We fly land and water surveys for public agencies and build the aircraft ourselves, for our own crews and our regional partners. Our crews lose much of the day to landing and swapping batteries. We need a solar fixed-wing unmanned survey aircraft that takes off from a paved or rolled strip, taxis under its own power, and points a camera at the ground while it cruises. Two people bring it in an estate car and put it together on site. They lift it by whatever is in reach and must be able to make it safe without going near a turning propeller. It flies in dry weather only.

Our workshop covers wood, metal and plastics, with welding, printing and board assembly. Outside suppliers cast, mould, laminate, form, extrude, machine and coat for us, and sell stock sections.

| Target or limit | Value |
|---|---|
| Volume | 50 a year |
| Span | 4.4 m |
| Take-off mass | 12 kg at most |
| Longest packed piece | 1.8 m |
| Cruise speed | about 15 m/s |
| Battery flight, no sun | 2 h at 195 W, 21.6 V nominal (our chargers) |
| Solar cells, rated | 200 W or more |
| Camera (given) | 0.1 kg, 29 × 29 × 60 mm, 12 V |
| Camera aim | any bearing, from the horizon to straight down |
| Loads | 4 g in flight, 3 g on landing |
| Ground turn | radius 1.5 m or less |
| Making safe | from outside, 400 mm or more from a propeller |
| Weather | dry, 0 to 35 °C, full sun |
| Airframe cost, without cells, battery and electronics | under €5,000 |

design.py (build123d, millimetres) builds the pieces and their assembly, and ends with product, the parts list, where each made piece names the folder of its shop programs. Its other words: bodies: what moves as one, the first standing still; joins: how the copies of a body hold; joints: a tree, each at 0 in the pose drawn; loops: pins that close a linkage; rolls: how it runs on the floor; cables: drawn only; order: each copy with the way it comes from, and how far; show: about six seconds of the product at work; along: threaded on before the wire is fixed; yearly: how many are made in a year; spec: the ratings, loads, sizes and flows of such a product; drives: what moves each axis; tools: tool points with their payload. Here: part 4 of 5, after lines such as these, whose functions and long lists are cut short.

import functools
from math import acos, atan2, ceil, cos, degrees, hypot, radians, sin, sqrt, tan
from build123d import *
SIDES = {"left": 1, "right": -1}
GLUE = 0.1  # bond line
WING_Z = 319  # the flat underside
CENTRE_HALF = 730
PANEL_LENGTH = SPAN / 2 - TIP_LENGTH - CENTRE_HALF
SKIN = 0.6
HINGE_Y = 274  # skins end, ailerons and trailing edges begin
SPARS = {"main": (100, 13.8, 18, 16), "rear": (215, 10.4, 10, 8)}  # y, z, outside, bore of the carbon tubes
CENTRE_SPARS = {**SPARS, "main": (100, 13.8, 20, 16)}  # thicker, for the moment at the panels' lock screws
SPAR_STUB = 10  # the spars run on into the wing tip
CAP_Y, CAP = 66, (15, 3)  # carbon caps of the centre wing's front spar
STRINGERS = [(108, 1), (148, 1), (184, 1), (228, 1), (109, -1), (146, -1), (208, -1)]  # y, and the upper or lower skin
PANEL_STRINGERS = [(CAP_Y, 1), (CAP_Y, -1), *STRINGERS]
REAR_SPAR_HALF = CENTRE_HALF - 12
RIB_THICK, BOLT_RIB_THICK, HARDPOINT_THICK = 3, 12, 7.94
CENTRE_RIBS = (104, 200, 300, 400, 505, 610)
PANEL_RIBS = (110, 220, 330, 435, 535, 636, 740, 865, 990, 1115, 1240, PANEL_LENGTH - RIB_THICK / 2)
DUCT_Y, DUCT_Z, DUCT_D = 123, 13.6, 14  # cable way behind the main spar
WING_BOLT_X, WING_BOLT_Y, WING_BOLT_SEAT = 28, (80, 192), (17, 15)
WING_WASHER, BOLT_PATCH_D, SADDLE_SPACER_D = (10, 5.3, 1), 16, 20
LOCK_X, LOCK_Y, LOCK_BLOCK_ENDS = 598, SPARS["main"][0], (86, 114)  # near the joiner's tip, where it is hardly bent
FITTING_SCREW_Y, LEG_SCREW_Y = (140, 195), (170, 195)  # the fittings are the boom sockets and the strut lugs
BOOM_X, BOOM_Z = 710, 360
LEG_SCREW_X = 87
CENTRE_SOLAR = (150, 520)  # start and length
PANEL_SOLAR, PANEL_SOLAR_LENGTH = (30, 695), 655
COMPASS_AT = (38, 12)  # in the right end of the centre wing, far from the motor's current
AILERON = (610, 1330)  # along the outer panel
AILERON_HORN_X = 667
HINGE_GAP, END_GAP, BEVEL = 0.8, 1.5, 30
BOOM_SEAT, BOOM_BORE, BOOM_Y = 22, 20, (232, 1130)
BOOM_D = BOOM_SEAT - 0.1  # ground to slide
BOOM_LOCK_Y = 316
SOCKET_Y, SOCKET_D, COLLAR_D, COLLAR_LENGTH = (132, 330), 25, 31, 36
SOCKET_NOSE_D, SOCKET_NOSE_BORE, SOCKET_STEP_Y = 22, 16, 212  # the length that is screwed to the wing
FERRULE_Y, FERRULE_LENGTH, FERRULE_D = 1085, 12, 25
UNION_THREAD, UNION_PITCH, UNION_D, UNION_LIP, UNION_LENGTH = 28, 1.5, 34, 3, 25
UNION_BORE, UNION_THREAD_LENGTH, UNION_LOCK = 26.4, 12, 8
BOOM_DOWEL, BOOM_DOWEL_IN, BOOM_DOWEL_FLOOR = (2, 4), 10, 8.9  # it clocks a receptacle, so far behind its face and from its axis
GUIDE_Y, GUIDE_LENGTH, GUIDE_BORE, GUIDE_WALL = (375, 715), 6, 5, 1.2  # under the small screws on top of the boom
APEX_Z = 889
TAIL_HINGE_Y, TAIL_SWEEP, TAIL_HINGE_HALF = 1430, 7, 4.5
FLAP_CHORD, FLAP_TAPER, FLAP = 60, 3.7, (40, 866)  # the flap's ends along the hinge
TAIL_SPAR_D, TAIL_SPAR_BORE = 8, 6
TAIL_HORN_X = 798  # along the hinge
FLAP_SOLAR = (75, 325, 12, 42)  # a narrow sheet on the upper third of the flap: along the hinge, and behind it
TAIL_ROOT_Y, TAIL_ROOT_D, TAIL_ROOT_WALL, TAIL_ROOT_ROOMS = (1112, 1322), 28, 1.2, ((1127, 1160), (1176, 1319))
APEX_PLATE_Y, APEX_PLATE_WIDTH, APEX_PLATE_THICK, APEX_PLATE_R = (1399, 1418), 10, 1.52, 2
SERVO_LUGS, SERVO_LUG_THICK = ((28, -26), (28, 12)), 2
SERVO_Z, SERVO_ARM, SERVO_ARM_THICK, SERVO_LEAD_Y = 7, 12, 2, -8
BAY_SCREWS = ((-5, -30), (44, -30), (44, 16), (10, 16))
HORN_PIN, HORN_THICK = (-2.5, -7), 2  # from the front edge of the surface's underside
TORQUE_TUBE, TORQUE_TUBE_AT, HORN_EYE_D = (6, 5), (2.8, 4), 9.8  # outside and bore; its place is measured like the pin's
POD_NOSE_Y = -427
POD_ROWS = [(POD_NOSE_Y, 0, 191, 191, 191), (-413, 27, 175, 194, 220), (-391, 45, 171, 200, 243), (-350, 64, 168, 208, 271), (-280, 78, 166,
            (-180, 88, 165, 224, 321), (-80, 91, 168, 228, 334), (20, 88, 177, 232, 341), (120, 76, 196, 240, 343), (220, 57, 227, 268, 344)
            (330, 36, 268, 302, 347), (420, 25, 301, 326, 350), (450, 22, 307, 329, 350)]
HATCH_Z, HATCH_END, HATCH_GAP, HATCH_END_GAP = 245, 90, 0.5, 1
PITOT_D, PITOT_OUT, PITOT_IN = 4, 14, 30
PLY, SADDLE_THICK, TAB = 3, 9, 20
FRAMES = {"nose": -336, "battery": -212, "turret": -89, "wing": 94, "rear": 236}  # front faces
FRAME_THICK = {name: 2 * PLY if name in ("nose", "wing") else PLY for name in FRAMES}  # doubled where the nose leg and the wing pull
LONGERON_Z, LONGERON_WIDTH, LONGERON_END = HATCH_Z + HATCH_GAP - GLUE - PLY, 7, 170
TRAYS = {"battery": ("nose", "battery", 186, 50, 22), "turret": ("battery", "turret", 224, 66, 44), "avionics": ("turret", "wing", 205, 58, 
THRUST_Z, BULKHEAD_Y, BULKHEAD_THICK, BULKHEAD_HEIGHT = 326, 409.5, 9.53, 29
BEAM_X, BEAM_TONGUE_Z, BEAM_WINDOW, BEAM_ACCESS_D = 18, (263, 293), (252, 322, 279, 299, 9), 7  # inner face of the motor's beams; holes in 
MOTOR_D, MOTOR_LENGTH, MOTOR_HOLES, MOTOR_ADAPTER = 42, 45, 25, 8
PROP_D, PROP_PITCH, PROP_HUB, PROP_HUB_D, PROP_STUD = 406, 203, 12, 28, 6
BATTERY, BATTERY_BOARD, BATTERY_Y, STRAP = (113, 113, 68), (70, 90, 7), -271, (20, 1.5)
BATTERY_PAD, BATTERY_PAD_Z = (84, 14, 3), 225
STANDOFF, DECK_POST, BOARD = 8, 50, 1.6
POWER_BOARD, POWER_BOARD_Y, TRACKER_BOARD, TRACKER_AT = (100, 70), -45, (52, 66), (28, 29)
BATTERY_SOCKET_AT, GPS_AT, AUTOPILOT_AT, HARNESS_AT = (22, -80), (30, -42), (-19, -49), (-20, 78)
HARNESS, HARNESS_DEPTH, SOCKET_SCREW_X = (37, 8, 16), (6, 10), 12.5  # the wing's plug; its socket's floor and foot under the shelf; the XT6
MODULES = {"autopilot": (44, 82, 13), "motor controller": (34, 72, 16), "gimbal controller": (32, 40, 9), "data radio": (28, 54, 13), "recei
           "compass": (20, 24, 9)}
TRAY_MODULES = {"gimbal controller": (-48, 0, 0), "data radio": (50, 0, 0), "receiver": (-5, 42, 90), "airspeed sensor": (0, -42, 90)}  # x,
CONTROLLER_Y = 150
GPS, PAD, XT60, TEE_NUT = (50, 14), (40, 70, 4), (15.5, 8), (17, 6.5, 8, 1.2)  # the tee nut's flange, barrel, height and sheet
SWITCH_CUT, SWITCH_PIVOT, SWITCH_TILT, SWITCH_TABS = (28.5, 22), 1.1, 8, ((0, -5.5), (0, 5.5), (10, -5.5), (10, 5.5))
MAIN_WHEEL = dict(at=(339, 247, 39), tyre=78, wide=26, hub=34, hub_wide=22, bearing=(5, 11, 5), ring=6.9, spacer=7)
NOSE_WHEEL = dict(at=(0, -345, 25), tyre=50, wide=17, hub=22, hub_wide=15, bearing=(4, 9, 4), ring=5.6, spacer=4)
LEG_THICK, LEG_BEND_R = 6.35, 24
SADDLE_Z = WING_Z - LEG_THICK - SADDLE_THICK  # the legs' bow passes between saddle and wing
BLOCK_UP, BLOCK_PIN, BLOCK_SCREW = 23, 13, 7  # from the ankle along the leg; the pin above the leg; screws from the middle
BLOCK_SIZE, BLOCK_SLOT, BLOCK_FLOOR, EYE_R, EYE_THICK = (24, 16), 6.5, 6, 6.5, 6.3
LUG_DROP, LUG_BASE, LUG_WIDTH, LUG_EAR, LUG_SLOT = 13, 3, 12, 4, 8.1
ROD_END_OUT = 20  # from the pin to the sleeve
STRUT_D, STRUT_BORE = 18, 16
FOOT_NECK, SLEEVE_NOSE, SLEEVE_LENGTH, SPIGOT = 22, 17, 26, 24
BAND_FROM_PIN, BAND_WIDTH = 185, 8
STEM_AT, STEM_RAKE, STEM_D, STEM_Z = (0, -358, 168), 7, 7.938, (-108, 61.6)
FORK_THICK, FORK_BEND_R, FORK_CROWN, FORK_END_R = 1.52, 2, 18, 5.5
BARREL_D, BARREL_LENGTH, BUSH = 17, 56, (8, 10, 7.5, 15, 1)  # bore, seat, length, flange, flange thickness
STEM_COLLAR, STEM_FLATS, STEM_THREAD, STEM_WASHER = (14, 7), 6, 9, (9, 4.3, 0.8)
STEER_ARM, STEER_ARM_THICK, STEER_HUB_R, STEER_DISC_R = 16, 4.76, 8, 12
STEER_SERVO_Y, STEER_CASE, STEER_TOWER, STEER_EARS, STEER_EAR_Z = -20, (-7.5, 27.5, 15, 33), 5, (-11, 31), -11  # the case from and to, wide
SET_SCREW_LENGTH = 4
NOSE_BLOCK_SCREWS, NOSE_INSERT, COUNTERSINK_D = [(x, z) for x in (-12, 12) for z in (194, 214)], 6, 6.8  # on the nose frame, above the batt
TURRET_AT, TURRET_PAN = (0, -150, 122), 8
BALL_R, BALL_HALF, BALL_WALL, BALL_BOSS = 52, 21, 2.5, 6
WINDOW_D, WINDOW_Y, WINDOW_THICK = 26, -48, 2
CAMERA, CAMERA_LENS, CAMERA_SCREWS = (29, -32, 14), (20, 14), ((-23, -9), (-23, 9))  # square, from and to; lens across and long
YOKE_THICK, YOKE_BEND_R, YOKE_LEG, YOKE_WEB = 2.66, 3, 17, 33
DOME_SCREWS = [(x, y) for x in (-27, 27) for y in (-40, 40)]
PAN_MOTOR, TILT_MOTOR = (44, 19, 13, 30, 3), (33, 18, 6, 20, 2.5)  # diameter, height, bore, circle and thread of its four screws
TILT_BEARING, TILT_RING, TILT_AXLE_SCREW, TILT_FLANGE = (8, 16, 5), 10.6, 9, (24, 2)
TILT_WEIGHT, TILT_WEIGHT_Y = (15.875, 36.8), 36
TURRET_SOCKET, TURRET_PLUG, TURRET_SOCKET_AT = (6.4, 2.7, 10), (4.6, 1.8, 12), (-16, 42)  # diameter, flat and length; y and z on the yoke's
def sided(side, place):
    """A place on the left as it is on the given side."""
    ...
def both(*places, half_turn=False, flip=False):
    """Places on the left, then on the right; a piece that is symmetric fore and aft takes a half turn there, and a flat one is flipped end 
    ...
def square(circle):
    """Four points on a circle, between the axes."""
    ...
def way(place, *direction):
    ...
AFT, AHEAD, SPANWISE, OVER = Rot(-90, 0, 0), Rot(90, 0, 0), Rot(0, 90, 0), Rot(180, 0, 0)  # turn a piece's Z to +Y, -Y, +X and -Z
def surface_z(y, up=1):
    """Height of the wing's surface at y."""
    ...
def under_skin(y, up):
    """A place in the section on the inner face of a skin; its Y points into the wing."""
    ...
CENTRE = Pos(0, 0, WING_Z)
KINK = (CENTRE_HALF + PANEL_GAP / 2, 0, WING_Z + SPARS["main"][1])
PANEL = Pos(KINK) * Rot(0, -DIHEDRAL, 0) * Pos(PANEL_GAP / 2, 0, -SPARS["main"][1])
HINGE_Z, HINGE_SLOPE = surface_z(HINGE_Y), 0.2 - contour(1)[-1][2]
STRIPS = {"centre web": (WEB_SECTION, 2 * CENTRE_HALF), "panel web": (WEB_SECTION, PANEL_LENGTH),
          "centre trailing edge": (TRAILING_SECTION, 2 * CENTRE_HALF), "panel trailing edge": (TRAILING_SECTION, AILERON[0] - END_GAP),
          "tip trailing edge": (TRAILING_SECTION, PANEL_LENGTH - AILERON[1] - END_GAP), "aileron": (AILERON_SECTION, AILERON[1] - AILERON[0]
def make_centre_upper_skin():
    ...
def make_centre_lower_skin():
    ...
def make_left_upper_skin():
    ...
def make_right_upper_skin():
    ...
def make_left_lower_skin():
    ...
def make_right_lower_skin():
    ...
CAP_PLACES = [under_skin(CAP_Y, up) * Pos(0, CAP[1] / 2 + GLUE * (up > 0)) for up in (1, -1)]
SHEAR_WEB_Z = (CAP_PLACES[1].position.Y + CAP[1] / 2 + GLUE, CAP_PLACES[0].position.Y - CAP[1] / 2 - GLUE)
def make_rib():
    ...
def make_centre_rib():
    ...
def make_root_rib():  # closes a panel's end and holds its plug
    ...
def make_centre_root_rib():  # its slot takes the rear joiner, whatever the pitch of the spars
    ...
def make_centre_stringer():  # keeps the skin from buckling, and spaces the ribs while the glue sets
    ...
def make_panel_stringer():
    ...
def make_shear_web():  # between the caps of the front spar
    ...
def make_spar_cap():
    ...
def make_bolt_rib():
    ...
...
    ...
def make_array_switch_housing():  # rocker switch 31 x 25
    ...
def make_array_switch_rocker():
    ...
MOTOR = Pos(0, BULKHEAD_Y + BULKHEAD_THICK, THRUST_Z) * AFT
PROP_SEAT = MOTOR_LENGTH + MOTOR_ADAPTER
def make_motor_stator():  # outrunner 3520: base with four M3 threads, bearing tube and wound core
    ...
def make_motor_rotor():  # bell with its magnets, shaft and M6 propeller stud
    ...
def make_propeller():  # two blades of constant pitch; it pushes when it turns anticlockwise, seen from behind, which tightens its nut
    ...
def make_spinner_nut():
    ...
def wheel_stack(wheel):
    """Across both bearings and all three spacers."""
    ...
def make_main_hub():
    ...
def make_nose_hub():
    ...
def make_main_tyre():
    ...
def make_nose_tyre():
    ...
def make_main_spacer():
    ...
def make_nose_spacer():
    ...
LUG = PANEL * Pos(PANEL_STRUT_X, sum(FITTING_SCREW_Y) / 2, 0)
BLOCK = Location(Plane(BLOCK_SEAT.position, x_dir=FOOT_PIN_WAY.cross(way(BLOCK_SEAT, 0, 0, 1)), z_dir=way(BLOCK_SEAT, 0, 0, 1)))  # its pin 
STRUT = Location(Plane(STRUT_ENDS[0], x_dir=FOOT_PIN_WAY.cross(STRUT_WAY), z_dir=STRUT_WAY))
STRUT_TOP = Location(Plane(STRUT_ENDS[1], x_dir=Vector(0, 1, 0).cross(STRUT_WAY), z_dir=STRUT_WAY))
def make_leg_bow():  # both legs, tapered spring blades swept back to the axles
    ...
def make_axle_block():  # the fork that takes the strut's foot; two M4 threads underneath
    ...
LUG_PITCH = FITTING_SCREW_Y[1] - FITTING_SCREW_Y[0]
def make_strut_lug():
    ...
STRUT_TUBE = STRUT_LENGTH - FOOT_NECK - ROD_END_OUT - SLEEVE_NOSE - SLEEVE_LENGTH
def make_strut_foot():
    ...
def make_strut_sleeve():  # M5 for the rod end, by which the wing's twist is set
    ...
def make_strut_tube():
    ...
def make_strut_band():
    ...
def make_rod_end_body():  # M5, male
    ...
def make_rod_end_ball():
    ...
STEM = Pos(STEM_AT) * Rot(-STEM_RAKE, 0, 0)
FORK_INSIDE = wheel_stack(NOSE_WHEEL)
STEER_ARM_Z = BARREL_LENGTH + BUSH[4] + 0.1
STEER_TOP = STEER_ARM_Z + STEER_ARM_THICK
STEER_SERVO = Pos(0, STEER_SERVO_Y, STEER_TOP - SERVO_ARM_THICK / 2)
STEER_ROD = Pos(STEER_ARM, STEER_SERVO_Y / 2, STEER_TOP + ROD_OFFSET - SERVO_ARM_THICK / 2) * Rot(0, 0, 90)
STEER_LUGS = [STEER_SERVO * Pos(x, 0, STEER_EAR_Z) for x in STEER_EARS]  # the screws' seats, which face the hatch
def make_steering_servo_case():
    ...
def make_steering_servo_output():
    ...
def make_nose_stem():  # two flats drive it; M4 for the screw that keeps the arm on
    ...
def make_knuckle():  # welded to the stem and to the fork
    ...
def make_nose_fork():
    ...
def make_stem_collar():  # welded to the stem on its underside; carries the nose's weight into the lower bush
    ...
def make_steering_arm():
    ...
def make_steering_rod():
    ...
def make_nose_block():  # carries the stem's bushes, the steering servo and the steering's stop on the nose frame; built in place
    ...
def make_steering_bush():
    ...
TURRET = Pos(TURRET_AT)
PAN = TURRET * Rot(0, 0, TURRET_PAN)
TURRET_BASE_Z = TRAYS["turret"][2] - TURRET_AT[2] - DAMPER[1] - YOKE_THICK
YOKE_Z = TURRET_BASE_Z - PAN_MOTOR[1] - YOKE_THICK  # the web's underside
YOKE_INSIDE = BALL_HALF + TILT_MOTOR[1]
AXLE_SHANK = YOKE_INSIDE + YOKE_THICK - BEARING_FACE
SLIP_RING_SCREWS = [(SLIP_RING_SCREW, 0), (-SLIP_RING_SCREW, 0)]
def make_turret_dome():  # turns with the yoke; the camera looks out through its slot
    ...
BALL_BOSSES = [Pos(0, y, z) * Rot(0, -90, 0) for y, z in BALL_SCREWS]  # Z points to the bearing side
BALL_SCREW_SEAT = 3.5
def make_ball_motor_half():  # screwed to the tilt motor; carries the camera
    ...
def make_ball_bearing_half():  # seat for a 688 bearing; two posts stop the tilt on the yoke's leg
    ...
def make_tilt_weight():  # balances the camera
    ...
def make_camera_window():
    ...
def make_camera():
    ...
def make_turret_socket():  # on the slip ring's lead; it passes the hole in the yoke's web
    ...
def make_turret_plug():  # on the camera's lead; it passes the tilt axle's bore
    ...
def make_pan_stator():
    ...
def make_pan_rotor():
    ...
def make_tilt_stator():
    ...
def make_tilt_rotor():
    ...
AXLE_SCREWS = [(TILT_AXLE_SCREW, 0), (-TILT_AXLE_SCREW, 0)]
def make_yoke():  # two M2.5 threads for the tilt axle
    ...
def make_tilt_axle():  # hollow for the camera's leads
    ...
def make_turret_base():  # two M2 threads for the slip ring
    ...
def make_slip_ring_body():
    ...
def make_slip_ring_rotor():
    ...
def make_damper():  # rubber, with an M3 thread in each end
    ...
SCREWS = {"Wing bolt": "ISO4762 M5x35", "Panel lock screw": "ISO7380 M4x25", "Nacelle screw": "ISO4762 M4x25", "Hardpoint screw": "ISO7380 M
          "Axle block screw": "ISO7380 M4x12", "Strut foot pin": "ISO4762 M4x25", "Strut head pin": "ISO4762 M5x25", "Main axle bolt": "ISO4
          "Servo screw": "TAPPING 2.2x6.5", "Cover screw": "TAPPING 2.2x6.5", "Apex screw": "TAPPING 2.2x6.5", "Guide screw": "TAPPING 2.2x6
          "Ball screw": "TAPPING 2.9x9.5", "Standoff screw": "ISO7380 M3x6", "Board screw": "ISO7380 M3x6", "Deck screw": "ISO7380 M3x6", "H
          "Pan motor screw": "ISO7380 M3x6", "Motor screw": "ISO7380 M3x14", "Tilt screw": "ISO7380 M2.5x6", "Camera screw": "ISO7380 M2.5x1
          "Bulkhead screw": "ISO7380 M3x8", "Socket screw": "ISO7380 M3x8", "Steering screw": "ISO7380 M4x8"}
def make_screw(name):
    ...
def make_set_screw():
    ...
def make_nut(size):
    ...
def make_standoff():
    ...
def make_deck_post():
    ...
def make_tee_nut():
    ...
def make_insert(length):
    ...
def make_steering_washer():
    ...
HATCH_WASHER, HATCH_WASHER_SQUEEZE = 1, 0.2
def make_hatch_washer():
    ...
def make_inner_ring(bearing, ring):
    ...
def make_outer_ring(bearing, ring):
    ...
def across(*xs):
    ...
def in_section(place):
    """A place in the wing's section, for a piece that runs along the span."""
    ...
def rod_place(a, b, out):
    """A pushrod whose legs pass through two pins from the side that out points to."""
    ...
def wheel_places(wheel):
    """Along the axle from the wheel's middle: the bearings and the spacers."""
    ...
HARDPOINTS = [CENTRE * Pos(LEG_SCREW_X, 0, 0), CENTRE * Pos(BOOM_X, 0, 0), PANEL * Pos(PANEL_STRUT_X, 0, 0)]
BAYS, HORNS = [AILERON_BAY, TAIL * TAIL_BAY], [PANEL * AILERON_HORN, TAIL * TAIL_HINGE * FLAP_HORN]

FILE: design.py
SURFACES = [PANEL * Pos(sum(AILERON) / 2, 0, 0), TAIL * TAIL_HINGE * Pos(sum(FLAP) / 2, 0, 0)]
HINGES = [PANEL * Pos(sum(AILERON) / 2, HINGE_Y + HINGE_GAP / 2, HINGE_Z + GLUE / 2) * Rot(-HINGE_SLOPE, 0, 0),
          TAIL * TAIL_HINGE * Pos(sum(FLAP) / 2, HINGE_GAP / 2, TAIL_HINGE_HALF + GLUE) * Rot(-FLAP_TAPER, 0, 0)]
ARM_PINS, HORN_PINS = [bay * Pos(SERVO_PIN) * SPANWISE for bay in BAYS], [horn * Pos(0, *HORN_PIN) * SPANWISE for horn in HORNS]
FLAP_SHEET = HINGES[1] * Pos((FLAP_SOLAR[0] + FLAP_SOLAR[1] - sum(FLAP)) / 2, 0, 0)
BOOM = Pos(BOOM_X, 0, BOOM_Z) * AFT  # Z along the boom, from the wing's leading edge
MAIN_AXLE, NOSE_AXIS = Pos(MAIN_WHEEL["at"]) * SPANWISE, Pos(NOSE_WHEEL["at"]) * SPANWISE
MAIN_STACK, LUG_HALF = wheel_stack(MAIN_WHEEL) / 2, LUG_SLOT / 2 + LUG_EAR
FOOT_PIN, HEAD_PIN = BLOCK * Pos(0, 0, BLOCK_PIN) * AFT, LUG * Pos(0, 0, -LUG_DROP) * AFT
TRAY_TOP = {name: tray[2] + PLY for name, tray in TRAYS.items()}
BOARD_Z, DECK_TOP = TRAY_TOP["avionics"] + STANDOFF, DECK_Z + PLY
TURRET_BASE = TURRET * Pos(0, 0, TURRET_BASE_Z)
TILT_DRIVE = PAN * Pos(YOKE_INSIDE, 0, 0) * Rot(0, -90, 0)
TILT_AXLE = PAN * Pos(-YOKE_INSIDE - YOKE_THICK, 0, 0) * SPANWISE
XT60_SEATS, HARNESS_SEAT = [Pos(*BATTERY_SOCKET_AT, DECK_TOP), ARMING], Pos(*HARNESS_AT, SHELF_TOP)
TURRET_SOCKET_SEAT = PAN * Pos(TURRET_SOCKET[1] + GLUE - YOKE_INSIDE, *TURRET_SOCKET_AT) * AHEAD * Rot(0, 0, -90)
TIP = PANEL * Pos(PANEL_LENGTH + GLUE, 0, 0)
BOLT_SEATS = both(*[CENTRE * Pos(WING_BOLT_X, y, z) for y, z in zip(WING_BOLT_Y, WING_BOLT_SEAT)])
HERE = Location()

PLACES = {
    "Centre upper skin": [CENTRE], "Centre lower skin": [CENTRE], "Centre nose strip": [CENTRE], "Centre web": [CENTRE], "Centre trailing edge": [CENTRE],
    "Centre main spar": [CENTRE * Pos(0, *SPARS["main"][:2])], "Centre rear spar": [CENTRE * Pos(-REAR_SPAR_HALF, *SPARS["rear"][:2]) * SPANWISE],
    "Centre rib": both(*[CENTRE * Pos(x, 0, 0) for x in CENTRE_RIBS]), "Rib": both(*[PANEL * Pos(x, 0, 0) for x in PANEL_RIBS]),
    "Centre stringer": [CENTRE * in_section(under_skin(*at)) for at in STRINGERS], "Panel stringer": both(*[PANEL * in_section(under_skin(*at)) for at in PANEL_STRINGERS], flip=True),
    "Spar cap": [CENTRE * in_section(at) for at in CAP_PLACES], "Shear web": [CENTRE * Pos(0, CAP_Y, SHEAR_WEB_Z[1]) * AFT], "Lock block": both(CENTRE * Pos(LOCK_X, 0, 0)),
    "Compass": [CENTRE * Pos(MODULES["compass"][1] / 2 - CENTRE_HALF, COMPASS_AT[0], COMPASS_AT[1] - MODULES["compass"][2] / 2) * Rot(0, 0, -90)],
    "Centre root rib": both(CENTRE * Pos(CENTRE_HALF - RIB_THICK / 2, 0, 0)), "Root rib": both(PANEL * Pos(RIB_THICK / 2, 0, 0)),
    "Bolt rib": both(CENTRE * Pos(WING_BOLT_X, 0, 0)),
    "Hardpoint": both(*HARDPOINTS[:2]), "Strut hardpoint": both(HARDPOINTS[2]), "Grommet": both(*[at * Pos(HARDPOINT_THICK / 2, DUCT_Y, DUCT_Z) * SPANWISE for at in HARDPOINTS]),
    "Wing receptacle": both(CENTRE * Pos(CENTRE_HALF, DUCT_Y, DUCT_Z) * Rot(0, 0, 180), half_turn=True),
    "Wing plug": both(CENTRE * Pos(CENTRE_HALF + GLUE, DUCT_Y, DUCT_Z), half_turn=True),
    "Centre solar sheet": both(CENTRE * Pos(CENTRE_SOLAR[0] + CENTRE_SOLAR[1] / 2, 0, 0)),
    "Panel solar sheet": both(*[PANEL * Pos(x + PANEL_SOLAR_LENGTH / 2, 0, 0) for x in PANEL_SOLAR]),
    "Panel main spar": both(PANEL * Pos(0, *SPARS["main"][:2]) * SPANWISE), "Panel rear spar": both(PANEL * Pos(0, *SPARS["rear"][:2]) * SPANWISE),

    "Main joiner": both(CENTRE * Pos(KINK[0], *SPARS["main"][:2]), half_turn=True), "Rear joiner": both(PANEL * Pos(0, *SPARS["rear"][:2]) * Rot(0, -90, 0)),
    "Panel nose strip": both(PANEL * Pos(PANEL_LENGTH / 2, 0, 0)), "Panel web": both(PANEL * Pos(PANEL_LENGTH / 2, 0, 0)),
    "Panel trailing edge": both(PANEL * Pos(STRIPS["panel trailing edge"][1] / 2, 0, 0)),
    "Tip trailing edge": both(PANEL * Pos(PANEL_LENGTH - STRIPS["tip trailing edge"][1] / 2, 0, 0)),
    "Aileron": SURFACES[:1], "Right aileron": [sided(-1, SURFACES[0])], "Aileron tape": both(HINGES[0]),
    "Aileron tube": both(HORNS[0] * Pos(AILERON[0] - AILERON_HORN_X, *TORQUE_TUBE_AT) * SPANWISE), "Flap tube": both(HORNS[1] * Pos(FLAP[0] - TAIL_HORN_X, *TORQUE_TUBE_AT) * SPANWISE),
    "Wing washer": BOLT_SEATS, "Wing bolt": [seat * Pos(0, 0, WING_WASHER[2]) for seat in BOLT_SEATS],
    "Bolt patch": [CENTRE * Pos(x, y, surface_z(y) + GLUE / 2) * Rot(degrees(atan2(surface_z(y + 1) - surface_z(y - 1), 2)), 0, 0) for x, y in WING_BOLTS],
    "Panel lock screw": both(CENTRE * Pos(LOCK_X, LOCK_Y, SKIN + GLUE) * OVER),
    "Nacelle": across(BOOM_X), "Nacelle screw": both(*[Pos(BOOM_X, y, BOOM_Z - SOCKET_NOSE_BORE / 2) for y in FITTING_SCREW_Y]),
    "Boom socket": both(BOOM * Pos(0, 0, SOCKET_Y[0])), "Boom": both(BOOM * Pos(0, 0, BOOM_Y[0])), "Boom screw": both(Pos(BOOM_X, BOOM_LOCK_Y, BOOM_Z + COLLAR_D / 2)),
    "Boom plug": both(BOOM * Pos(0, 0, BOOM_Y[0]), BOOM * Pos(0, 0, BOOM_Y[1]) * Rot(0, 180, 0)),
    "Boom receptacle": both(BOOM * Pos(0, 0, BOOM_Y[0]) * Rot(0, 180, 0), BOOM * Pos(0, 0, BOOM_Y[1] + GLUE)),
    "Boom dowel": both(*[Pos(BOOM_X, y, BOOM_Z + BOOM_DOWEL_FLOOR) for y in (SOCKET_Y[0] + SOCKET_DOWEL, COUPLING_Y + COUPLING_DOWEL)]),
    "Cable guide": both(*[BOOM * Pos(0, -GLUE, y) for y in GUIDE_Y]), "Guide screw": both(*[Pos(BOOM_X, y, BOOM_Z + BOOM_D / 2) for y in GUIDE_Y]),
    "Ferrule": both(BOOM * Pos(0, 0, FERRULE_Y)), "Union nut": both(BOOM * Pos(0, 0, FERRULE_Y - UNION_LIP)), "Tail coupling": both(BOOM * Pos(0, 0, COUPLING_Y)),
    "Tail cone": both(BOOM * Pos(0, 0, TAIL_ROOT_Y[1])), "Tail spar": both(TAIL * TAIL_SPAR_PLACE),
    "Tail flap": SURFACES[1:], "Right tail flap": [sided(-1, SURFACES[1])], "Flap tape": both(HINGES[1]), "Flap solar sheet": both(FLAP_SHEET), "Apex joiner": [APEX_KINK],
    "Apex plate": [Pos(0, y, APEX_Z) for y in APEX_PLATE_Y], "Apex screw": both(*[Pos(0, y, APEX_Z) * APEX_SCREW for y in APEX_PLATE_Y]),
    "Servo case": both(*[bay * SERVO for bay in BAYS]), "Steering servo case": [STEM * STEER_SERVO],
    "Servo output": both(*[bay * SERVO_OUTPUT for bay in BAYS]), "Steering servo output": [STEM * STEER_SERVO * Rot(0, 0, -90)],
    "Servo screw": [*both(*[bay * Pos(x, y, SERVO_Z - SERVO_LUG_THICK / 2) * OVER for bay in BAYS for x, y in SERVO_LUGS]), *[STEM * lug for lug in STEER_LUGS]],
    "Cover screw": both(*[bay * Pos(at) * OVER for bay in BAYS for at in BAY_SCREWS]),
    "Horn": both(*HORNS),
    "Pushrod": both(*[rod_place(a.position, b.position, way(a, 0, 0, -1)) for a, b in zip(ARM_PINS, HORN_PINS)]),
    "Rod clip": [*both(*[pin * Pos(0, 0, SERVO_ARM_THICK / 2 + GLUE) for pins in zip(ARM_PINS, HORN_PINS) for pin in pins]),
                 *[STEM * Pos(STEER_ARM, y, STEER_TOP - thick - GLUE) * OVER for y, thick in ((0, STEER_ARM_THICK), (STEER_SERVO_Y, SERVO_ARM_THICK))]],

    "Left pod half": [HERE], "Right pod half": [HERE], "Hatch": [HERE], "Nose plug": [HERE], "Rear fairing": [HERE], "Hatch post": [HERE], "Hatch bridge": [HERE],
    "Pitot tube": [Pos(0, POD_NOSE_Y - PITOT_OUT, POD_ROWS[0][3]) * AFT], "Static port": both(STATIC_PORT), "Left root fairing": [HERE], "Right root fairing": [HERE],
    "Hatch rail": [Pos(0, 0, HATCH_Z + HATCH_GAP + PLY / 2) * Rot(0, turn, 0) for turn in (0, 180)],
    "Hatch insert": [seat * Pos(0, 0, -INSERT_DROP) for seat in HATCH_SEATS], "Hatch washer": HATCH_SEATS, "Hatch screw": [seat * Pos(0, 0, HATCH_WASHER - HATCH_WASHER_SQUEEZE) for seat in HATCH_SEATS],
    **{f"{name.title()} frame": [Pos(0, y + layer, 0) for layer in range(0, FRAME_THICK[name], PLY)] for name, y in FRAMES.items()},
    **{f"{name.title()} tray": [Pos(0, 0, tray[2])] for name, tray in TRAYS.items()},
    "Longeron": [Pos(0, 0, LONGERON_Z + PLY / 2) * Rot(0, turn, 0) for turn in (0, 180)],
    "Saddle": [Pos(0, 0, SADDLE_Z)], "Saddle spacer": both(Pos(WING_BOLT_X, WING_BOLT_Y[0], SADDLE_Z + SADDLE_THICK)), "Tee nut": [Pos(x, y, SADDLE_Z) * OVER for x, y in WING_BOLTS],
    "Motor bulkhead": [Pos(0, BULKHEAD_Y, 0)], "Motor stator": [MOTOR], "Motor rotor": [MOTOR],
    "Motor beam": across(BEAM_X + PLY / 2), "Bulkhead screw": both(*[Pos(BEAM_X + PLY, y, z) * SPANWISE for y, z in BEAM_SCREWS]),
    "Motor screw": [MOTOR * Pos(x, y, -BULKHEAD_THICK) * OVER for x, y in square(MOTOR_HOLES)],
    "Propeller": [MOTOR * Pos(0, 0, PROP_SEAT)], "Spinner nut": [MOTOR * Pos(0, 0, PROP_SEAT + PROP_HUB)],
    "Battery": [Pos(0, BATTERY_Y, TRAY_TOP["battery"])], "Battery strap": [Pos(0, BATTERY_Y, TRAY_TOP["battery"])],
    "Battery pad": [Pos(0, FRAMES["nose"] + FRAME_THICK["nose"], BATTERY_PAD_Z) * AFT, Pos(0, FRAMES["battery"], BATTERY_PAD_Z) * AHEAD],
    "Standoff": [Pos(x, y, TRAY_TOP["avionics"]) for x, y in STANDOFFS], "Standoff screw": [Pos(x, y, TRAYS["avionics"][2]) * OVER for x, y in STANDOFFS],
    "Power board": [Pos(0, POWER_BOARD_Y, BOARD_Z)], "Tracker board": [Pos(x, y, BOARD_Z) for x, y in TRACKERS],
    "Board screw": [Pos(*at, BOARD_Z + BOARD) for at in STANDOFFS if at not in DECK_POSTS], "Deck post": [Pos(x, y, BOARD_Z + BOARD) for x, y in DECK_POSTS],
    "Deck": [Pos(0, 0, DECK_Z)], "Deck screw": [Pos(x, y, DECK_TOP) for x, y in DECK_POSTS],
    "Autopilot pad": [Pos(*AUTOPILOT_AT, DECK_TOP)], "Autopilot": [Pos(*AUTOPILOT_AT, DECK_TOP + PAD[2])], "Satellite receiver": [Pos(*GPS_AT, DECK_TOP)],
    "Array switch housing": [SWITCH], "Array switch rocker": [SWITCH * Pos(0, 0, SWITCH_PIVOT) * Rot(0, -SWITCH_TILT, 0)],
    "Switch panel": [HERE], "Deck socket": [seat * Pos(0, 0, -PLY) for seat in XT60_SEATS], "Socket screw": [seat * Pos(x, 0, 0) for seat in XT60_SEATS for x in (-SOCKET_SCREW_X, SOCKET_SCREW_X)],
    **{name: [seat * Pos(0, 0, -PLY - 8)] for name, seat in zip(("Battery plug", "Arming plug"), XT60_SEATS)},
    "Harness shelf": [Pos(0, 0, SHELF_TOP - PLY)], "Harness socket": [HARNESS_SEAT], "Harness plug": [HARNESS_SEAT * Pos(0, 0, -HARNESS_DEPTH[0])],
    "Motor controller": [Pos(0, CONTROLLER_Y, TRAY_TOP["controller"])],
    **{name.capitalize(): [Pos(x, TURRET_AT[1] + y, TRAY_TOP["turret"]) * Rot(0, 0, turn)] for name, (x, y, turn) in TRAY_MODULES.items()},

    "Leg bow": [HERE], "Axle block": both(BLOCK), "Axle block screw": both(*[BLOCK * Pos(x, 0, -LEG_THICK) * OVER for x in (-BLOCK_SCREW, BLOCK_SCREW)]),
    "Hardpoint screw": both(*[Pos(LEG_SCREW_X, y, WING_Z - LEG_THICK) * OVER for y in LEG_SCREW_Y], *[LUG * Pos(0, y, -LUG_BASE) * OVER for y in (-LUG_PITCH / 2, LUG_PITCH / 2)]),
    "Strut lug": both(LUG), "Strut foot": both(STRUT), "Strut tube": both(STRUT * Pos(0, 0, FOOT_NECK)), "Strut band": both(STRUT_TOP * Pos(0, 0, -BAND_FROM_PIN - BAND_WIDTH / 2)),
    "Strut sleeve": both(STRUT_TOP * Pos(0, 0, -ROD_END_OUT) * OVER), "Jam nut": both(STRUT_TOP * Pos(0, 0, -ROD_END_OUT)),
    "Rod end body": both(STRUT_TOP), "Rod end ball": both(LUG * Pos(0, 0, -LUG_DROP)),
    "Strut foot pin": both(FOOT_PIN * Pos(0, 0, -BLOCK_SIZE[1] / 2) * OVER), "Strut head pin": both(HEAD_PIN * Pos(0, 0, -LUG_HALF) * OVER),
    "Lock nut M4": [*both(FOOT_PIN * Pos(0, 0, BLOCK_SIZE[1] / 2)), NOSE_AXIS * Pos(0, 0, FORK_INSIDE / 2 + FORK_THICK)],
    "Lock nut M5": both(HEAD_PIN * Pos(0, 0, LUG_HALF), MAIN_AXLE * Pos(0, 0, -MAIN_STACK - LEG_THICK) * OVER),
    "Main hub": both(MAIN_AXLE), "Main tyre": both(MAIN_AXLE), "Main axle bolt": both(MAIN_AXLE * Pos(0, 0, MAIN_STACK - MAIN_WHEEL["spacer"])),
    "Main inner ring": both(*[MAIN_AXLE * at for at in wheel_places(MAIN_WHEEL)[0]]), "Main outer ring": both(*[MAIN_AXLE * at for at in wheel_places(MAIN_WHEEL)[0]]),
    "Main spacer": both(*[MAIN_AXLE * at for at in wheel_places(MAIN_WHEEL)[1][:2]]),
    "Nose hub": [NOSE_AXIS], "Nose tyre": [NOSE_AXIS], "Nose axle bolt": [NOSE_AXIS * Pos(0, 0, -FORK_INSIDE / 2 - FORK_THICK) * OVER],
    "Nose inner ring": [NOSE_AXIS * at for at in wheel_places(NOSE_WHEEL)[0]], "Nose outer ring": [NOSE_AXIS * at for at in wheel_places(NOSE_WHEEL)[0]],
    "Nose spacer": [NOSE_AXIS * at for at in wheel_places(NOSE_WHEEL)[1]],
    "Nose stem": [STEM * Pos(0, 0, STEM_Z[0])], "Knuckle": [STEM * Pos(0, 0, STEM_Z[0])], "Nose fork": [STEM],
    "Stem collar": [STEM * Pos(0, 0, -BUSH[4] - STEM_COLLAR[1])], "Steering arm": [STEM * Pos(0, 0, STEER_ARM_Z)], "Steering rod": [STEM * STEER_ROD],
    "Steering washer": [STEM * Pos(0, 0, STEER_TOP)], "Steering screw": [STEM * Pos(0, 0, STEER_TOP + STEM_WASHER[2])],
    "Set screw": both(BOOM * Pos(0, FERRULE_D / 2 + SET_SCREW_LENGTH, FERRULE_Y - UNION_LIP + UNION_LOCK) * AFT),
    "Steering bush": [STEM * OVER, STEM * Pos(0, 0, BARREL_LENGTH)], "Nose block": [HERE], "Nose block insert": [Pos(x, FRAMES["nose"], z) * AFT for x, z in NOSE_BLOCK_SCREWS],
    "Nose block screw": [Pos(x, FRAMES["nose"] + FRAME_THICK["nose"], z) * AFT for x, z in NOSE_BLOCK_SCREWS],

    "Turret base": [TURRET_BASE], "Damper": [TURRET_BASE * Pos(x, y, YOKE_THICK) for x, y in DAMPERS],
    "Damper screw": [*[TURRET_BASE * Pos(at) * OVER for at in DAMPERS], *[Pos(x, TURRET_AT[1] + y, TRAY_TOP["turret"]) for x, y in DAMPERS]],
    "Pan stator": [TURRET_BASE * Rot(0, 180, 0)], "Pan rotor": [PAN * Pos(0, 0, TURRET_BASE_Z) * OVER],
    "Pan motor screw": [*[TURRET_BASE * Pos(x, y, YOKE_THICK) for x, y in square(PAN_MOTOR[3])], *[PAN * Pos(x, y, YOKE_Z) * OVER for x, y in square(PAN_MOTOR[3])]],
    "Slip ring body": [TURRET_BASE * Pos(0, 0, YOKE_THICK)], "Slip ring rotor": [TURRET_BASE * Pos(0, 0, YOKE_THICK)],
    "Slip ring screw": [TURRET_BASE * Pos(x, y, YOKE_THICK + 2) for x, y in SLIP_RING_SCREWS],
    "Yoke": [PAN], "Turret dome": [PAN], "Dome screw": [PAN * Pos(x, y, YOKE_Z + YOKE_THICK) for x, y in DOME_SCREWS],
    "Tilt stator": [TILT_DRIVE], "Tilt rotor": [TILT_DRIVE], "Tilt axle": [TILT_AXLE],
    "Tilt screw": [*[TILT_DRIVE * Pos(x, y, -YOKE_THICK) * OVER for x, y in square(TILT_MOTOR[3])], *[TILT_DRIVE * Pos(x, y, TILT_MOTOR[1] + BALL_WALL) for x, y in square(TILT_MOTOR[3])],
                   *[TILT_AXLE * Pos(v, u, -TILT_FLANGE[1]) * OVER for u, v in AXLE_SCREWS]],
    "Tilt inner ring": [TILT_AXLE * Pos(0, 0, AXLE_SHANK)], "Tilt outer ring": [TILT_AXLE * Pos(0, 0, AXLE_SHANK)],
    "Ball motor half": [PAN], "Ball bearing half": [PAN], "Ball screw": [PAN * boss * Pos(0, 0, BALL_SCREW_SEAT) for boss in BALL_BOSSES],
    "Tilt weight": [PAN * Pos(0, TILT_WEIGHT_Y, 0) * SPANWISE], "Turret socket": [TURRET_SOCKET_SEAT], "Turret plug": [TURRET_SOCKET_SEAT],
    "Camera": [PAN], "Camera screw": [PAN * Pos(BALL_HALF, y, z) * SPANWISE for y, z in CAMERA_SCREWS], "Camera window": [PAN * Pos(0, WINDOW_Y - WINDOW_THICK, 0) * AFT],
}
for word, side in SIDES.items():
    for name, places in {"upper skin": [PANEL], "lower skin": [PANEL], "outer tail core": [TAIL], "inner tail core": [TAIL], "tail root": [TAIL], "apex rib": [TAIL], "tail solar sheet": [TAIL],
                         "servo frame": BAYS[:1], "servo cover": BAYS[:1], "tail servo frame": BAYS[1:], "tail servo cover": BAYS[1:],
                         "wing tip": [TIP], "winglet": [TIP]}.items():
        PLACES[f"{word.title()} {name}"] = [sided(side, place) for place in places]


def placed(name, piece):
    return [place * piece for place in PLACES[name]]


if __name__ == "__main__":
    assembly = Compound(children=[
        *placed("Centre upper skin", make_centre_upper_skin()),  # Centre upper skin
        *placed("Centre lower skin", make_centre_lower_skin()),  # Centre lower skin
        *placed("Centre nose strip", make_centre_nose_strip()),  # Centre nose strip
        *placed("Centre web", make_centre_web()),  # Centre web
        *placed("Centre trailing edge", make_centre_trailing_edge()),  # Centre trailing edge
        *placed("Centre main spar", make_centre_main_spar()),  # Centre main spar
        *placed("Centre rear spar", make_centre_rear_spar()),  # Centre rear spar
        *placed("Rib", make_rib()),  # Rib
        *placed("Root rib", make_root_rib()),  # Root rib
        *placed("Centre rib", make_centre_rib()),  # Centre rib
        *placed("Centre root rib", make_centre_root_rib()),  # Centre root rib
        *placed("Centre stringer", make_centre_stringer()),  # Centre stringer
        *placed("Panel stringer", make_panel_stringer()),  # Panel stringer
        *placed("Shear web", make_shear_web()),  # Shear web
        *placed("Spar cap", make_spar_cap()),  # Spar cap
        *placed("Lock block", make_lock_block()),  # Lock block
        *placed("Compass", make_compass()),  # Compass
        *placed("Bolt rib", make_bolt_rib()),  # Bolt rib
        *placed("Strut hardpoint", make_strut_hardpoint()),  # Strut hardpoint
        *placed("Hardpoint", make_hardpoint()),  # Hardpoint
        *placed("Grommet", make_grommet()),  # Grommet
        *placed("Wing receptacle", make_wing_receptacle()),  # Wing receptacle
        *placed("Wing plug", make_wing_plug()),  # Wing plug
        *placed("Centre solar sheet", make_centre_solar_sheet()),  # Centre solar sheet
        *placed("Panel solar sheet", make_panel_solar_sheet()),  # Panel solar sheet
        *placed("Panel main spar", make_panel_main_spar()),  # Panel main spar
        *placed("Panel rear spar", make_panel_rear_spar()),  # Panel rear spar
        *placed("Main joiner", make_main_joiner()),  # Main joiner
        *placed("Rear joiner", make_rear_joiner()),  # Rear joiner
        *placed("Panel nose strip", make_panel_nose_strip()),  # Panel nose strip
        *placed("Panel web", make_panel_web()),  # Panel web
        *placed("Panel trailing edge", make_panel_trailing_edge()),  # Panel trailing edge
        *placed("Tip trailing edge", make_tip_trailing_edge()),  # Tip trailing edge
        *placed("Aileron", make_aileron()),  # Aileron
        *placed("Right aileron", make_right_aileron()),  # Right aileron
        *placed("Aileron tape", make_aileron_tape()),  # Aileron tape
        *placed("Aileron tube", make_aileron_tube()),  # Aileron tube
        *placed("Wing washer", make_wing_washer()),  # Wing washer
        *placed("Wing bolt", make_screw("Wing bolt")),  # Wing bolt
        *placed("Bolt patch", make_bolt_patch()),  # Bolt patch
        *placed("Panel lock screw", make_screw("Panel lock screw")),  # Panel lock screw
        *placed("Nacelle", make_nacelle()),  # Nacelle
        *placed("Nacelle screw", make_screw("Nacelle screw")),  # Nacelle screw
        *placed("Boom socket", make_boom_socket()),  # Boom socket
        *placed("Boom", make_boom()),  # Boom
        *placed("Boom screw", make_screw("Boom screw")),  # Boom screw
        *placed("Boom plug", make_boom_plug()),  # Boom plug
        *placed("Boom receptacle", make_boom_receptacle()),  # Boom receptacle
        *placed("Boom dowel", make_boom_dowel()),  # Boom dowel
        *placed("Cable guide", make_cable_guide()),  # Cable guide
        *placed("Guide screw", make_screw("Guide screw")),  # Guide screw
        *placed("Ferrule", make_ferrule()),  # Ferrule
        *placed("Union nut", make_union_nut()),  # Union nut
        *placed("Tail coupling", make_tail_coupling()),  # Tail coupling
        *placed("Tail cone", make_tail_cone()),  # Tail cone
        *placed("Tail spar", make_tail_spar()),  # Tail spar
        *placed("Tail flap", make_tail_flap()),  # Tail flap
        *placed("Right tail flap", make_right_tail_flap()),  # Right tail flap
        *placed("Flap tape", make_flap_tape()),  # Flap tape
        *placed("Flap tube", make_flap_tube()),  # Flap tube
        *placed("Flap solar sheet", make_flap_solar_sheet()),  # Flap solar sheet
        *placed("Apex joiner", make_apex_joiner()),  # Apex joiner
        *placed("Apex plate", make_apex_plate()),  # Apex plate
        *placed("Apex screw", make_screw("Apex screw")),  # Apex screw
        *placed("Servo case", make_servo_case()),  # Servo case
        *placed("Servo output", make_servo_output()),  # Servo output
        *placed("Servo screw", make_screw("Servo screw")),  # Servo screw
        *placed("Cover screw", make_screw("Cover screw")),  # Cover screw
        *placed("Horn", make_horn()),  # Horn
        *placed("Pushrod", make_pushrod()),  # Pushrod
        *placed("Rod clip", make_rod_clip()),  # Rod clip
        *placed("Left pod half", make_left_pod_half()),  # Left pod half
        *placed("Right pod half", make_right_pod_half()),  # Right pod half
        *placed("Hatch", make_hatch()),  # Hatch
        *placed("Nose plug", make_nose_plug()),  # Nose plug
        *placed("Rear fairing", make_rear_fairing()),  # Rear fairing
        *placed("Hatch post", make_hatch_post()),  # Hatch post
        *placed("Hatch bridge", make_hatch_bridge()),  # Hatch bridge
        *placed("Pitot tube", make_pitot_tube()),  # Pitot tube
        *placed("Static port", make_static_port()),  # Static port
        *placed("Hatch rail", make_hatch_rail()),  # Hatch rail
        *placed("Left root fairing", make_left_root_fairing()),  # Left root fairing
        *placed("Right root fairing", make_right_root_fairing()),  # Right root fairing
        *placed("Hatch insert", make_insert(4)),  # Hatch insert
        *placed("Hatch washer", make_hatch_washer()),  # Hatch washer
        *placed("Hatch screw", make_screw("Hatch screw")),  # Hatch screw
        *placed("Nose frame", make_nose_frame()),  # Nose frame
        *placed("Battery frame", make_battery_frame()),  # Battery frame
        *placed("Turret frame", make_turret_frame()),  # Turret frame
        *placed("Wing frame", make_wing_frame()),  # Wing frame
        *placed("Rear frame", make_rear_frame()),  # Rear frame
        *placed("Battery tray", make_battery_tray()),  # Battery tray
        *placed("Turret tray", make_turret_tray()),  # Turret tray
        *placed("Avionics tray", make_avionics_tray()),  # Avionics tray
        *placed("Controller tray", make_controller_tray()),  # Controller tray
        *placed("Longeron", make_longeron()),  # Longeron
        *placed("Saddle", make_saddle()),  # Saddle
        *placed("Saddle spacer", make_saddle_spacer()),  # Saddle spacer
        *placed("Tee nut", make_tee_nut()),  # Tee nut
        *placed("Motor bulkhead", make_motor_bulkhead()),  # Motor bulkhead
        *placed("Motor beam", make_motor_beam()),  # Motor beam
        *placed("Bulkhead screw", make_screw("Bulkhead screw")),  # Bulkhead screw
        *placed("Motor stator", make_motor_stator()),  # Motor stator
        *placed("Motor rotor", make_motor_rotor()),  # Motor rotor
        *placed("Motor screw", make_screw("Motor screw")),  # Motor screw
        *placed("Propeller", make_propeller()),  # Propeller
        *placed("Spinner nut", make_spinner_nut()),  # Spinner nut
        *placed("Battery", make_battery()),  # Battery
        *placed("Battery strap", make_battery_strap()),  # Battery strap
        *placed("Battery pad", make_battery_pad()),  # Battery pad
        *placed("Standoff", make_standoff()),  # Standoff
        *placed("Standoff screw", make_screw("Standoff screw")),  # Standoff screw
        *placed("Power board", make_power_board()),  # Power board
        *placed("Tracker board", make_tracker_board()),  # Tracker board
        *placed("Board screw", make_screw("Board screw")),  # Board screw
        *placed("Deck post", make_deck_post()),  # Deck post
        *placed("Deck", make_deck()),  # Deck
        *placed("Deck screw", make_screw("Deck screw")),  # Deck screw
        *placed("Autopilot pad", make_autopilot_pad()),  # Autopilot pad
        *placed("Autopilot", make_autopilot()),  # Autopilot
        *placed("Satellite receiver", make_satellite_receiver()),  # Satellite receiver
        *placed("Array switch housing", make_array_switch_housing()),  # Array switch housing
        *placed("Array switch rocker", make_array_switch_rocker()),  # Array switch rocker
        *placed("Deck socket", make_deck_socket()),  # Deck socket
        *placed("Socket screw", make_screw("Socket screw")),  # Socket screw
        *placed("Switch panel", make_switch_panel()),  # Switch panel
        *placed("Harness shelf", make_harness_shelf()),  # Harness shelf
        *placed("Harness socket", make_harness_socket()),  # Harness socket
        *placed("Harness plug", make_harness_plug()),  # Harness plug
        *placed("Battery plug", make_battery_plug()),  # Battery plug
        *placed("Arming plug", make_arming_plug()),  # Arming plug
        *placed("Motor controller", make_motor_controller()),  # Motor controller
        *placed("Gimbal controller", make_gimbal_controller()),  # Gimbal controller
        *placed("Data radio", make_data_radio()),  # Data radio
        *placed("Receiver", make_receiver()),  # Receiver
        *placed("Airspeed sensor", make_airspeed_sensor()),  # Airspeed sensor

        *placed("Leg bow", make_leg_bow()),  # Leg bow
        *placed("Axle block", make_axle_block()),  # Axle block
        *placed("Axle block screw", make_screw("Axle block screw")),  # Axle block screw
        *placed("Hardpoint screw", make_screw("Hardpoint screw")),  # Hardpoint screw
        *placed("Strut lug", make_strut_lug()),  # Strut lug
        *placed("Strut foot", make_strut_foot()),  # Strut foot
        *placed("Strut tube", make_strut_tube()),  # Strut tube
        *placed("Strut band", make_strut_band()),  # Strut band
        *placed("Strut sleeve", make_strut_sleeve()),  # Strut sleeve
        *placed("Jam nut", make_nut("ISO4035 M5")),  # Jam nut
        *placed("Rod end body", make_rod_end_body()),  # Rod end body
        *placed("Rod end ball", make_rod_end_ball()),  # Rod end ball
        *placed("Strut foot pin", make_screw("Strut foot pin")),  # Strut foot pin
        *placed("Strut head pin", make_screw("Strut head pin")),  # Strut head pin
        *placed("Lock nut M4", make_nut("ISO10511 M4")),  # Lock nut M4
        *placed("Lock nut M5", make_nut("ISO7040 M5")),  # Lock nut M5
        *placed("Main hub", make_main_hub()),  # Main hub
        *placed("Main tyre", make_main_tyre()),  # Main tyre
        *placed("Main axle bolt", make_screw("Main axle bolt")),  # Main axle bolt
        *placed("Main inner ring", make_inner_ring(MAIN_WHEEL["bearing"], MAIN_WHEEL["ring"])),  # Main inner ring
        *placed("Main outer ring", make_outer_ring(MAIN_WHEEL["bearing"], MAIN_WHEEL["ring"])),  # Main outer ring
        *placed("Main spacer", make_main_spacer()),  # Main spacer
        *placed("Nose hub", make_nose_hub()),  # Nose hub
        *placed("Nose tyre", make_nose_tyre()),  # Nose tyre
        *placed("Nose axle bolt", make_screw("Nose axle bolt")),  # Nose axle bolt
        *placed("Nose inner ring", make_inner_ring(NOSE_WHEEL["bearing"], NOSE_WHEEL["ring"])),  # Nose inner ring
        *placed("Nose outer ring", make_outer_ring(NOSE_WHEEL["bearing"], NOSE_WHEEL["ring"])),  # Nose outer ring
        *placed("Nose spacer", make_nose_spacer()),  # Nose spacer
        *placed("Nose stem", make_nose_stem()),  # Nose stem
        *placed("Knuckle", make_knuckle()),  # Knuckle
        *placed("Nose fork", make_nose_fork()),  # Nose fork
        *placed("Stem collar", make_stem_collar()),  # Stem collar
        *placed("Steering arm", make_steering_arm()),  # Steering arm
        *placed("Steering rod", make_steering_rod()),  # Steering rod
        *placed("Steering washer", make_steering_washer()),  # Steering washer
        *placed("Steering screw", make_screw("Steering screw")),  # Steering screw
        *placed("Steering servo case", make_steering_servo_case()),  # Steering servo case
        *placed("Steering servo output", make_steering_servo_output()),  # Steering servo output
        *placed("Set screw", make_set_screw()),  # Set screw
        *placed("Steering bush", make_steering_bush()),  # Steering bush
        *placed("Nose block", make_nose_block()),  # Nose block
        *placed("Nose block insert", make_insert(NOSE_INSERT)),  # Nose block insert
        *placed("Nose block screw", make_screw("Nose block screw")),  # Nose block screw
        *placed("Turret base", make_turret_base()),  # Turret base
        *placed("Damper", make_damper()),  # Damper
        *placed("Damper screw", make_screw("Damper screw")),  # Damper screw
        *placed("Pan stator", make_pan_stator()),  # Pan stator
        *placed("Pan rotor", make_pan_rotor()),  # Pan rotor
        *placed("Pan motor screw", make_screw("Pan motor screw")),  # Pan motor screw
        *placed("Slip ring body", make_slip_ring_body()),  # Slip ring body
        *placed("Slip ring rotor", make_slip_ring_rotor()),  # Slip ring rotor
        *placed("Slip ring screw", make_screw("Slip ring screw")),  # Slip ring screw
        *placed("Yoke", make_yoke()),  # Yoke
        *placed("Turret dome", make_turret_dome()),  # Turret dome
        *placed("Dome screw", make_screw("Dome screw")),  # Dome screw
        *placed("Tilt stator", make_tilt_stator()),  # Tilt stator
        *placed("Tilt rotor", make_tilt_rotor()),  # Tilt rotor
        *placed("Tilt axle", make_tilt_axle()),  # Tilt axle
        *placed("Tilt screw", make_screw("Tilt screw")),  # Tilt screw
        *placed("Tilt inner ring", make_inner_ring(TILT_BEARING, TILT_RING)),  # Tilt inner ring
        *placed("Tilt outer ring", make_outer_ring(TILT_BEARING, TILT_RING)),  # Tilt outer ring
        *placed("Ball motor half", make_ball_motor_half()),  # Ball motor half
        *placed("Ball bearing half", make_ball_bearing_half()),  # Ball bearing half
        *placed("Ball screw", make_screw("Ball screw")),  # Ball screw
        *placed("Camera", make_camera()),  # Camera
        *placed("Camera screw", make_screw("Camera screw")),  # Camera screw
        *placed("Camera window", make_camera_window()),  # Camera window
        *placed("Tilt weight", make_tilt_weight()),  # Tilt weight
        *placed("Turret socket", make_turret_socket()),  # Turret socket
        *placed("Turret plug", make_turret_plug()),  # Turret plug
        *placed("Left upper skin", make_left_upper_skin()),  # Left upper skin
        *placed("Left lower skin", make_left_lower_skin()),  # Left lower skin
        *placed("Left outer tail core", make_left_outer_tail_core()),  # Left outer tail core
        *placed("Left inner tail core", make_left_inner_tail_core()),  # Left inner tail core
        *placed("Left tail root", make_left_tail_root()),  # Left tail root
        *placed("Left apex rib", make_left_apex_rib()),  # Left apex rib
        *placed("Left tail solar sheet", make_left_tail_solar_sheet()),  # Left tail solar sheet
        *placed("Left servo frame", make_left_servo_frame()),  # Left servo frame
        *placed("Left servo cover", make_left_servo_cover()),  # Left servo cover
        *placed("Left tail servo frame", make_left_servo_frame()),  # Left tail servo frame
        *placed("Left tail servo cover", make_left_servo_cover()),  # Left tail servo cover
        *placed("Left wing tip", make_left_wing_tip()),  # Left wing tip
        *placed("Left winglet", make_left_winglet()),  # Left winglet
        *placed("Right upper skin", make_right_upper_skin()),  # Right upper skin
        *placed("Right lower skin", make_right_lower_skin()),  # Right lower skin
        *placed("Right outer tail core", make_right_outer_tail_core()),  # Right outer tail core
        *placed("Right inner tail core", make_right_inner_tail_core()),  # Right inner tail core
        *placed("Right tail root", make_right_tail_root()),  # Right tail root
        *placed("Right apex rib", make_right_apex_rib()),  # Right apex rib
        *placed("Right tail solar sheet", make_right_tail_solar_sheet()),  # Right tail solar sheet
        *placed("Right servo frame", make_right_servo_frame()),  # Right servo frame
        *placed("Right servo cover", make_right_servo_cover()),  # Right servo cover
        *placed("Right tail servo frame", make_right_servo_frame()),  # Right tail servo frame
        *placed("Right tail servo cover", make_right_servo_cover()),  # Right tail servo cover
        *placed("Right wing tip", make_right_wing_tip()),  # Right wing tip
        *placed("Right winglet", make_right_winglet()),  # Right winglet
    ])


# ================================================================ product
def every(*names):
    return [f"{name}-{k + 1}" for name in names for k in range(len(PLACES[name]))]


def some(name, *numbers):
    return [f"{name}-{k}" for k in numbers]


def half(side, name):
    """The copies of a paired piece on one side."""
    count = (len(PLACES[name]) - {"Servo screw": 2, "Rod clip": 2}.get(name, 0)) // 2
    return every(name)[:count] if side > 0 else every(name)[count:2 * count]


def place_of(copy):
    name, number = copy.rsplit("-", 1)
    return PLACES[name][int(number) - 1]


def xyz(vector):
    return [round(v, 4) for v in Vector(vector)]


def put(copies, towards=None, travel=20):
    return {"put": [copies] if isinstance(copies, str) else copies, **({} if towards is None else {"from": xyz(towards), "travel": travel})}


def driven_in(copies, travel=35):
    """Screws, nuts and the like that go in together, down their own Z."""
    return put(copies, way(place_of(copies[0]), 0, 0, 1), travel)


def bonded(copies, *hosts):
    return [[copy, host, "glue"] for copy in ([copies] if isinstance(copies, str) else copies) for host in hosts]


def thread(d, pitch, start, end, male=False):
    return {"male": male, "d": d, "pitch": pitch, "from": list(start), "to": list(end)}


def unit(name, grams, finish="black plastic", material="ABS", **more):
    return {"bought": name, "grams": grams, "finish": finish, "material": material, **more}


def carbon(outside, bore, length, finish="black paint", more=""):
    grams = round(1.55e-3 * radians(45) * (outside ** 2 - bore ** 2) * length, 1)
    return unit(f"roll-wrapped carbon fibre tube {outside:g} x {bore}, cut to {length:.0f}{more}", grams, finish, "carbon fibre epoxy")


def motor_threads(motor, z0, z1):
    return [thread(motor[4], {3: 0.5, 2.5: 0.45}[motor[4]], (x, y, z0), (x, y, z1)) for x, y in square(motor[3])]


WHITE, GREY, RED, BLACK, CELLS = "#e4e5ea paint", "#6f7380 paint", "#d8232f paint", "#25262e paint", "#3b3f4c plastic"
ALUMINIUM, ALUMINIUM_SHEET, STAINLESS = "aluminium 6061-T6", "aluminium 5052-H32", "stainless steel 304"
MADE = [
    ("plywood", WHITE, ["Centre upper skin", "Centre lower skin", "Left upper skin", "Right upper skin", "Left lower skin", "Right lower skin"]),
    ("plywood", "birch", ["Rib", "Centre rib", "Root rib", "Centre root rib", "Bolt rib", "Centre stringer", "Panel stringer", "Shear web", "Saddle", "Deck", "Longeron",
                          "Hatch rail", "Harness shelf", "Motor beam", *[f"{name.title()} frame" for name in FRAMES], *[f"{name.title()} tray" for name in TRAYS]]),
    ("spruce", WHITE, ["Centre nose strip", "Panel nose strip"]),
    ("spruce", "spruce", ["Centre web", "Panel web"]),
    ("foam", WHITE, ["Centre trailing edge", "Panel trailing edge", "Tip trailing edge", "Aileron", "Right aileron", "Tail flap", "Right tail flap"]),
    ("foam", RED, ["Left outer tail core", "Left inner tail core", "Right outer tail core", "Right inner tail core"]),
    ("ASA", "#6f7380 plastic", ["Left pod half", "Right pod half"]),
    ("ASA", "#e4e5ea plastic", ["Hatch"]),
    ("PA12", WHITE, ["Left wing tip", "Right wing tip", "Left winglet", "Right winglet", "Nacelle", "Rear fairing", "Tail cone", "Turret dome", "Left servo cover", "Right servo cover", "Horn",
                     "Left root fairing", "Right root fairing"]),
    ("PA12", RED, ["Left tail root", "Right tail root", "Left apex rib", "Right apex rib"]),
    ("PA12", GREY, ["Nose plug", "Switch panel"]),
    ("PA12", BLACK, ["Ball motor half", "Ball bearing half"]),
    ("PA12", "light grey plastic", ["Left servo frame", "Right servo frame", "Hatch post", "Hatch bridge", "Nose block", "Cable guide"]),
    (ALUMINIUM, "aluminium", ["Hardpoint", "Strut hardpoint", "Lock block", "Apex joiner", "Saddle spacer", "Boom socket", "Ferrule", "Union nut", "Tail coupling", "Motor bulkhead", "Strut lug", "Strut sleeve", "Strut band",
                              "Main hub", "Nose hub", "Main spacer", "Nose spacer", "Steering arm", "Tilt axle"]),
    ("aluminium 7075-T6", "anodised aluminium", ["Main joiner", "Rear joiner"]),
    (ALUMINIUM, "#25262e anodised aluminium", ["Leg bow", "Axle block", "Strut foot"]),
    (ALUMINIUM_SHEET, "aluminium", ["Apex plate", "Yoke", "Turret base"]),
    ("stainless spring steel 301", "stainless steel", ["Pushrod", "Steering rod"]),
    (STAINLESS, "stainless steel", ["Nose stem", "Knuckle", "Nose fork", "Stem collar"]),
    ("brass C360", "brass", ["Tilt weight"]),
    ("FR4", "green", ["Power board", "Tracker board"]),
]
SERVO_RATING, STEERING_RATING = (0.3, 0.9, 400), (0.6, 1.8, 200)  # N m lasting and stalled, degrees a second
SERVO_NAME = f"thin wing servo 30 x 10 x 35, 7.4 V, 1.3 A stalled, {SERVO_RATING[1]} N m, metal gears 300:1, ball race, potentiometer"
STEERING_NAME = f"mini servo 35 x 15 x 33, 7.4 V, 1.3 A stalled, {STEERING_RATING[1]} N m, steel gears 600:1, two ball races, potentiometer"
MOTOR_NAME = "brushless outrunner motor 3520, 400 KV, 22 V, 45 A, 900 W, with M6 propeller adapter"
PAN_NAME, TILT_NAME = (f"hollow-shaft brushless gimbal motor {size}, 12 V, 1 A, with bearings and magnetic encoder" for size in ("3510", "2606"))
SWITCH_NAME, SLIP_RING_NAME = "snap-in rocker switch, 2 poles, 16 A at 24 V DC", "capsule slip ring 12.4, 18 ways, 2 A"
ROD_END_NAME = "rod end M5, male, right-hand, bore 5, 4.2 kN"
BOUGHT = {
    **{name: {"bought": size} for name, size in SCREWS.items()},
    **{f"{where} {ring} ring": {"bought": f"BEARING {size}"} for where, size in (("Main", 685), ("Nose", 684), ("Tilt", 688)) for ring in ("inner", "outer")},
    "Lock nut M4": {"bought": "ISO10511 M4"}, "Lock nut M5": {"bought": "ISO7040 M5"}, "Jam nut": {"bought": "ISO4035 M5"}, "Set screw": {"bought": f"ISO4026 M3x{SET_SCREW_LENGTH}"}, "Hatch insert": {"bought": "INSERT M3x4"},
    "Nose block insert": {"bought": f"INSERT M3x{NOSE_INSERT}"}, "Steering washer": {"bought": "ISO7089 M4"},
    "Wing washer": {"bought": "ISO7089 M5"}, "Bolt patch": unit("self-adhesive film disc 16 x 0.2", 0.05, "#e4e5ea plastic", "PET", flexible=True),
    "Centre main spar": carbon(*CENTRE_SPARS["main"][2:], 2 * CENTRE_HALF, more=", cross-drilled"), "Centre rear spar": carbon(*SPARS["rear"][2:], 2 * REAR_SPAR_HALF),
    "Panel main spar": carbon(*SPARS["main"][2:], PANEL_LENGTH + SPAR_STUB), "Panel rear spar": carbon(*SPARS["rear"][2:], PANEL_LENGTH + SPAR_STUB),
    "Boom": carbon(BOOM_D, BOOM_BORE, BOOM_Y[1] - BOOM_Y[0], WHITE, ", cross-drilled and notched"), "Tail spar": carbon(TAIL_SPAR_D, TAIL_SPAR_BORE, TAIL_SPAR_LENGTH),
    "Strut tube": carbon(STRUT_D, STRUT_BORE, STRUT_TUBE, BLACK), "Spar cap": unit("pultruded carbon fibre strip 15 x 3, cut to 1460", 102, "black paint", "carbon fibre epoxy"),
    **{f"{name} tube": carbon(*TORQUE_TUBE, STRIPS[surface][1], more=", fibres at 45 degrees") for name, surface in (("Aileron", "aileron"), ("Flap", "tail flap"))},
    "Flap solar sheet": unit("thin-film gallium arsenide solar sheet 250 x 30, 18 V, 1.2 W, with blocking diode", 2, CELLS, "PET"), "Boom dowel": {"bought": "ISO2338 2x4"},
    "Centre solar sheet": unit("thin-film gallium arsenide solar sheet 520 x 238, 18 V, 29 W, with blocking diode", 37, CELLS, "PET"),
    "Panel solar sheet": unit("thin-film gallium arsenide solar sheet 655 x 238, 18 V, 36 W, with blocking diode", 46, CELLS, "PET"),
    **{f"{word} tail solar sheet": unit(f"thin-film gallium arsenide solar sheet 765 x 90, tapered, {word.lower()}, 18 V, 11 W, with blocking diode", 15, CELLS, "PET") for word in ("Left", "Right")},
    "Aileron tape": unit("self-adhesive fabric hinge tape 20 x 720, two strips back to back", 5, "#e4e5ea plastic", "fabric", flexible=True),
    "Flap tape": unit("self-adhesive fabric hinge tape 20 x 826, two strips back to back", 6, "#e4e5ea plastic", "fabric", flexible=True),
    "Wing plug": unit("wing connector, 5 poles, 10 A, plug", 3, material="PA6"), "Wing receptacle": unit("wing connector, 5 poles, 10 A, receptacle", 3, material="PA6"),
    "Boom plug": unit("round blind-mate connector, 5 poles, 5 A, shrouded and keyed plug", 4, material="PA6"), "Boom receptacle": unit("round blind-mate connector, 5 poles, 5 A, receptacle with floating contacts", 5, material="PA6"),
    "Servo case": unit(SERVO_NAME, 25), "Servo output": unit(SERVO_NAME, 2, "white plastic", "PA6"),
    "Steering servo case": unit(STEERING_NAME, 42), "Steering servo output": unit(STEERING_NAME, 3, "aluminium", "aluminium"),
    "Harness plug": unit("keyed wire connector, 24 poles, 8 A, plug", 6, material="PA6"), "Harness socket": unit("keyed wire connector, 24 poles, 8 A, panel socket", 8, material="PA6"),
    "Turret plug": unit("round micro connector, 9 poles, 1 A, plug", 0.5, material="PA6"), "Turret socket": unit("round micro connector, 9 poles, 1 A, socket", 0.6, material="PA6"),
    "Static port": unit("flush static pressure port 3 with two hose barbs", 0.4, "aluminium", "aluminium"), "Compass": unit("three-axis compass 5 V 0.2 W with CAN bus", 5),
    "Grommet": unit("nylon cable bush 14 x 8", 0.5, material="PA6"), "Rod clip": unit("push-on retaining clip for 2 mm rod", 0.1, "blackened steel", "spring steel"),
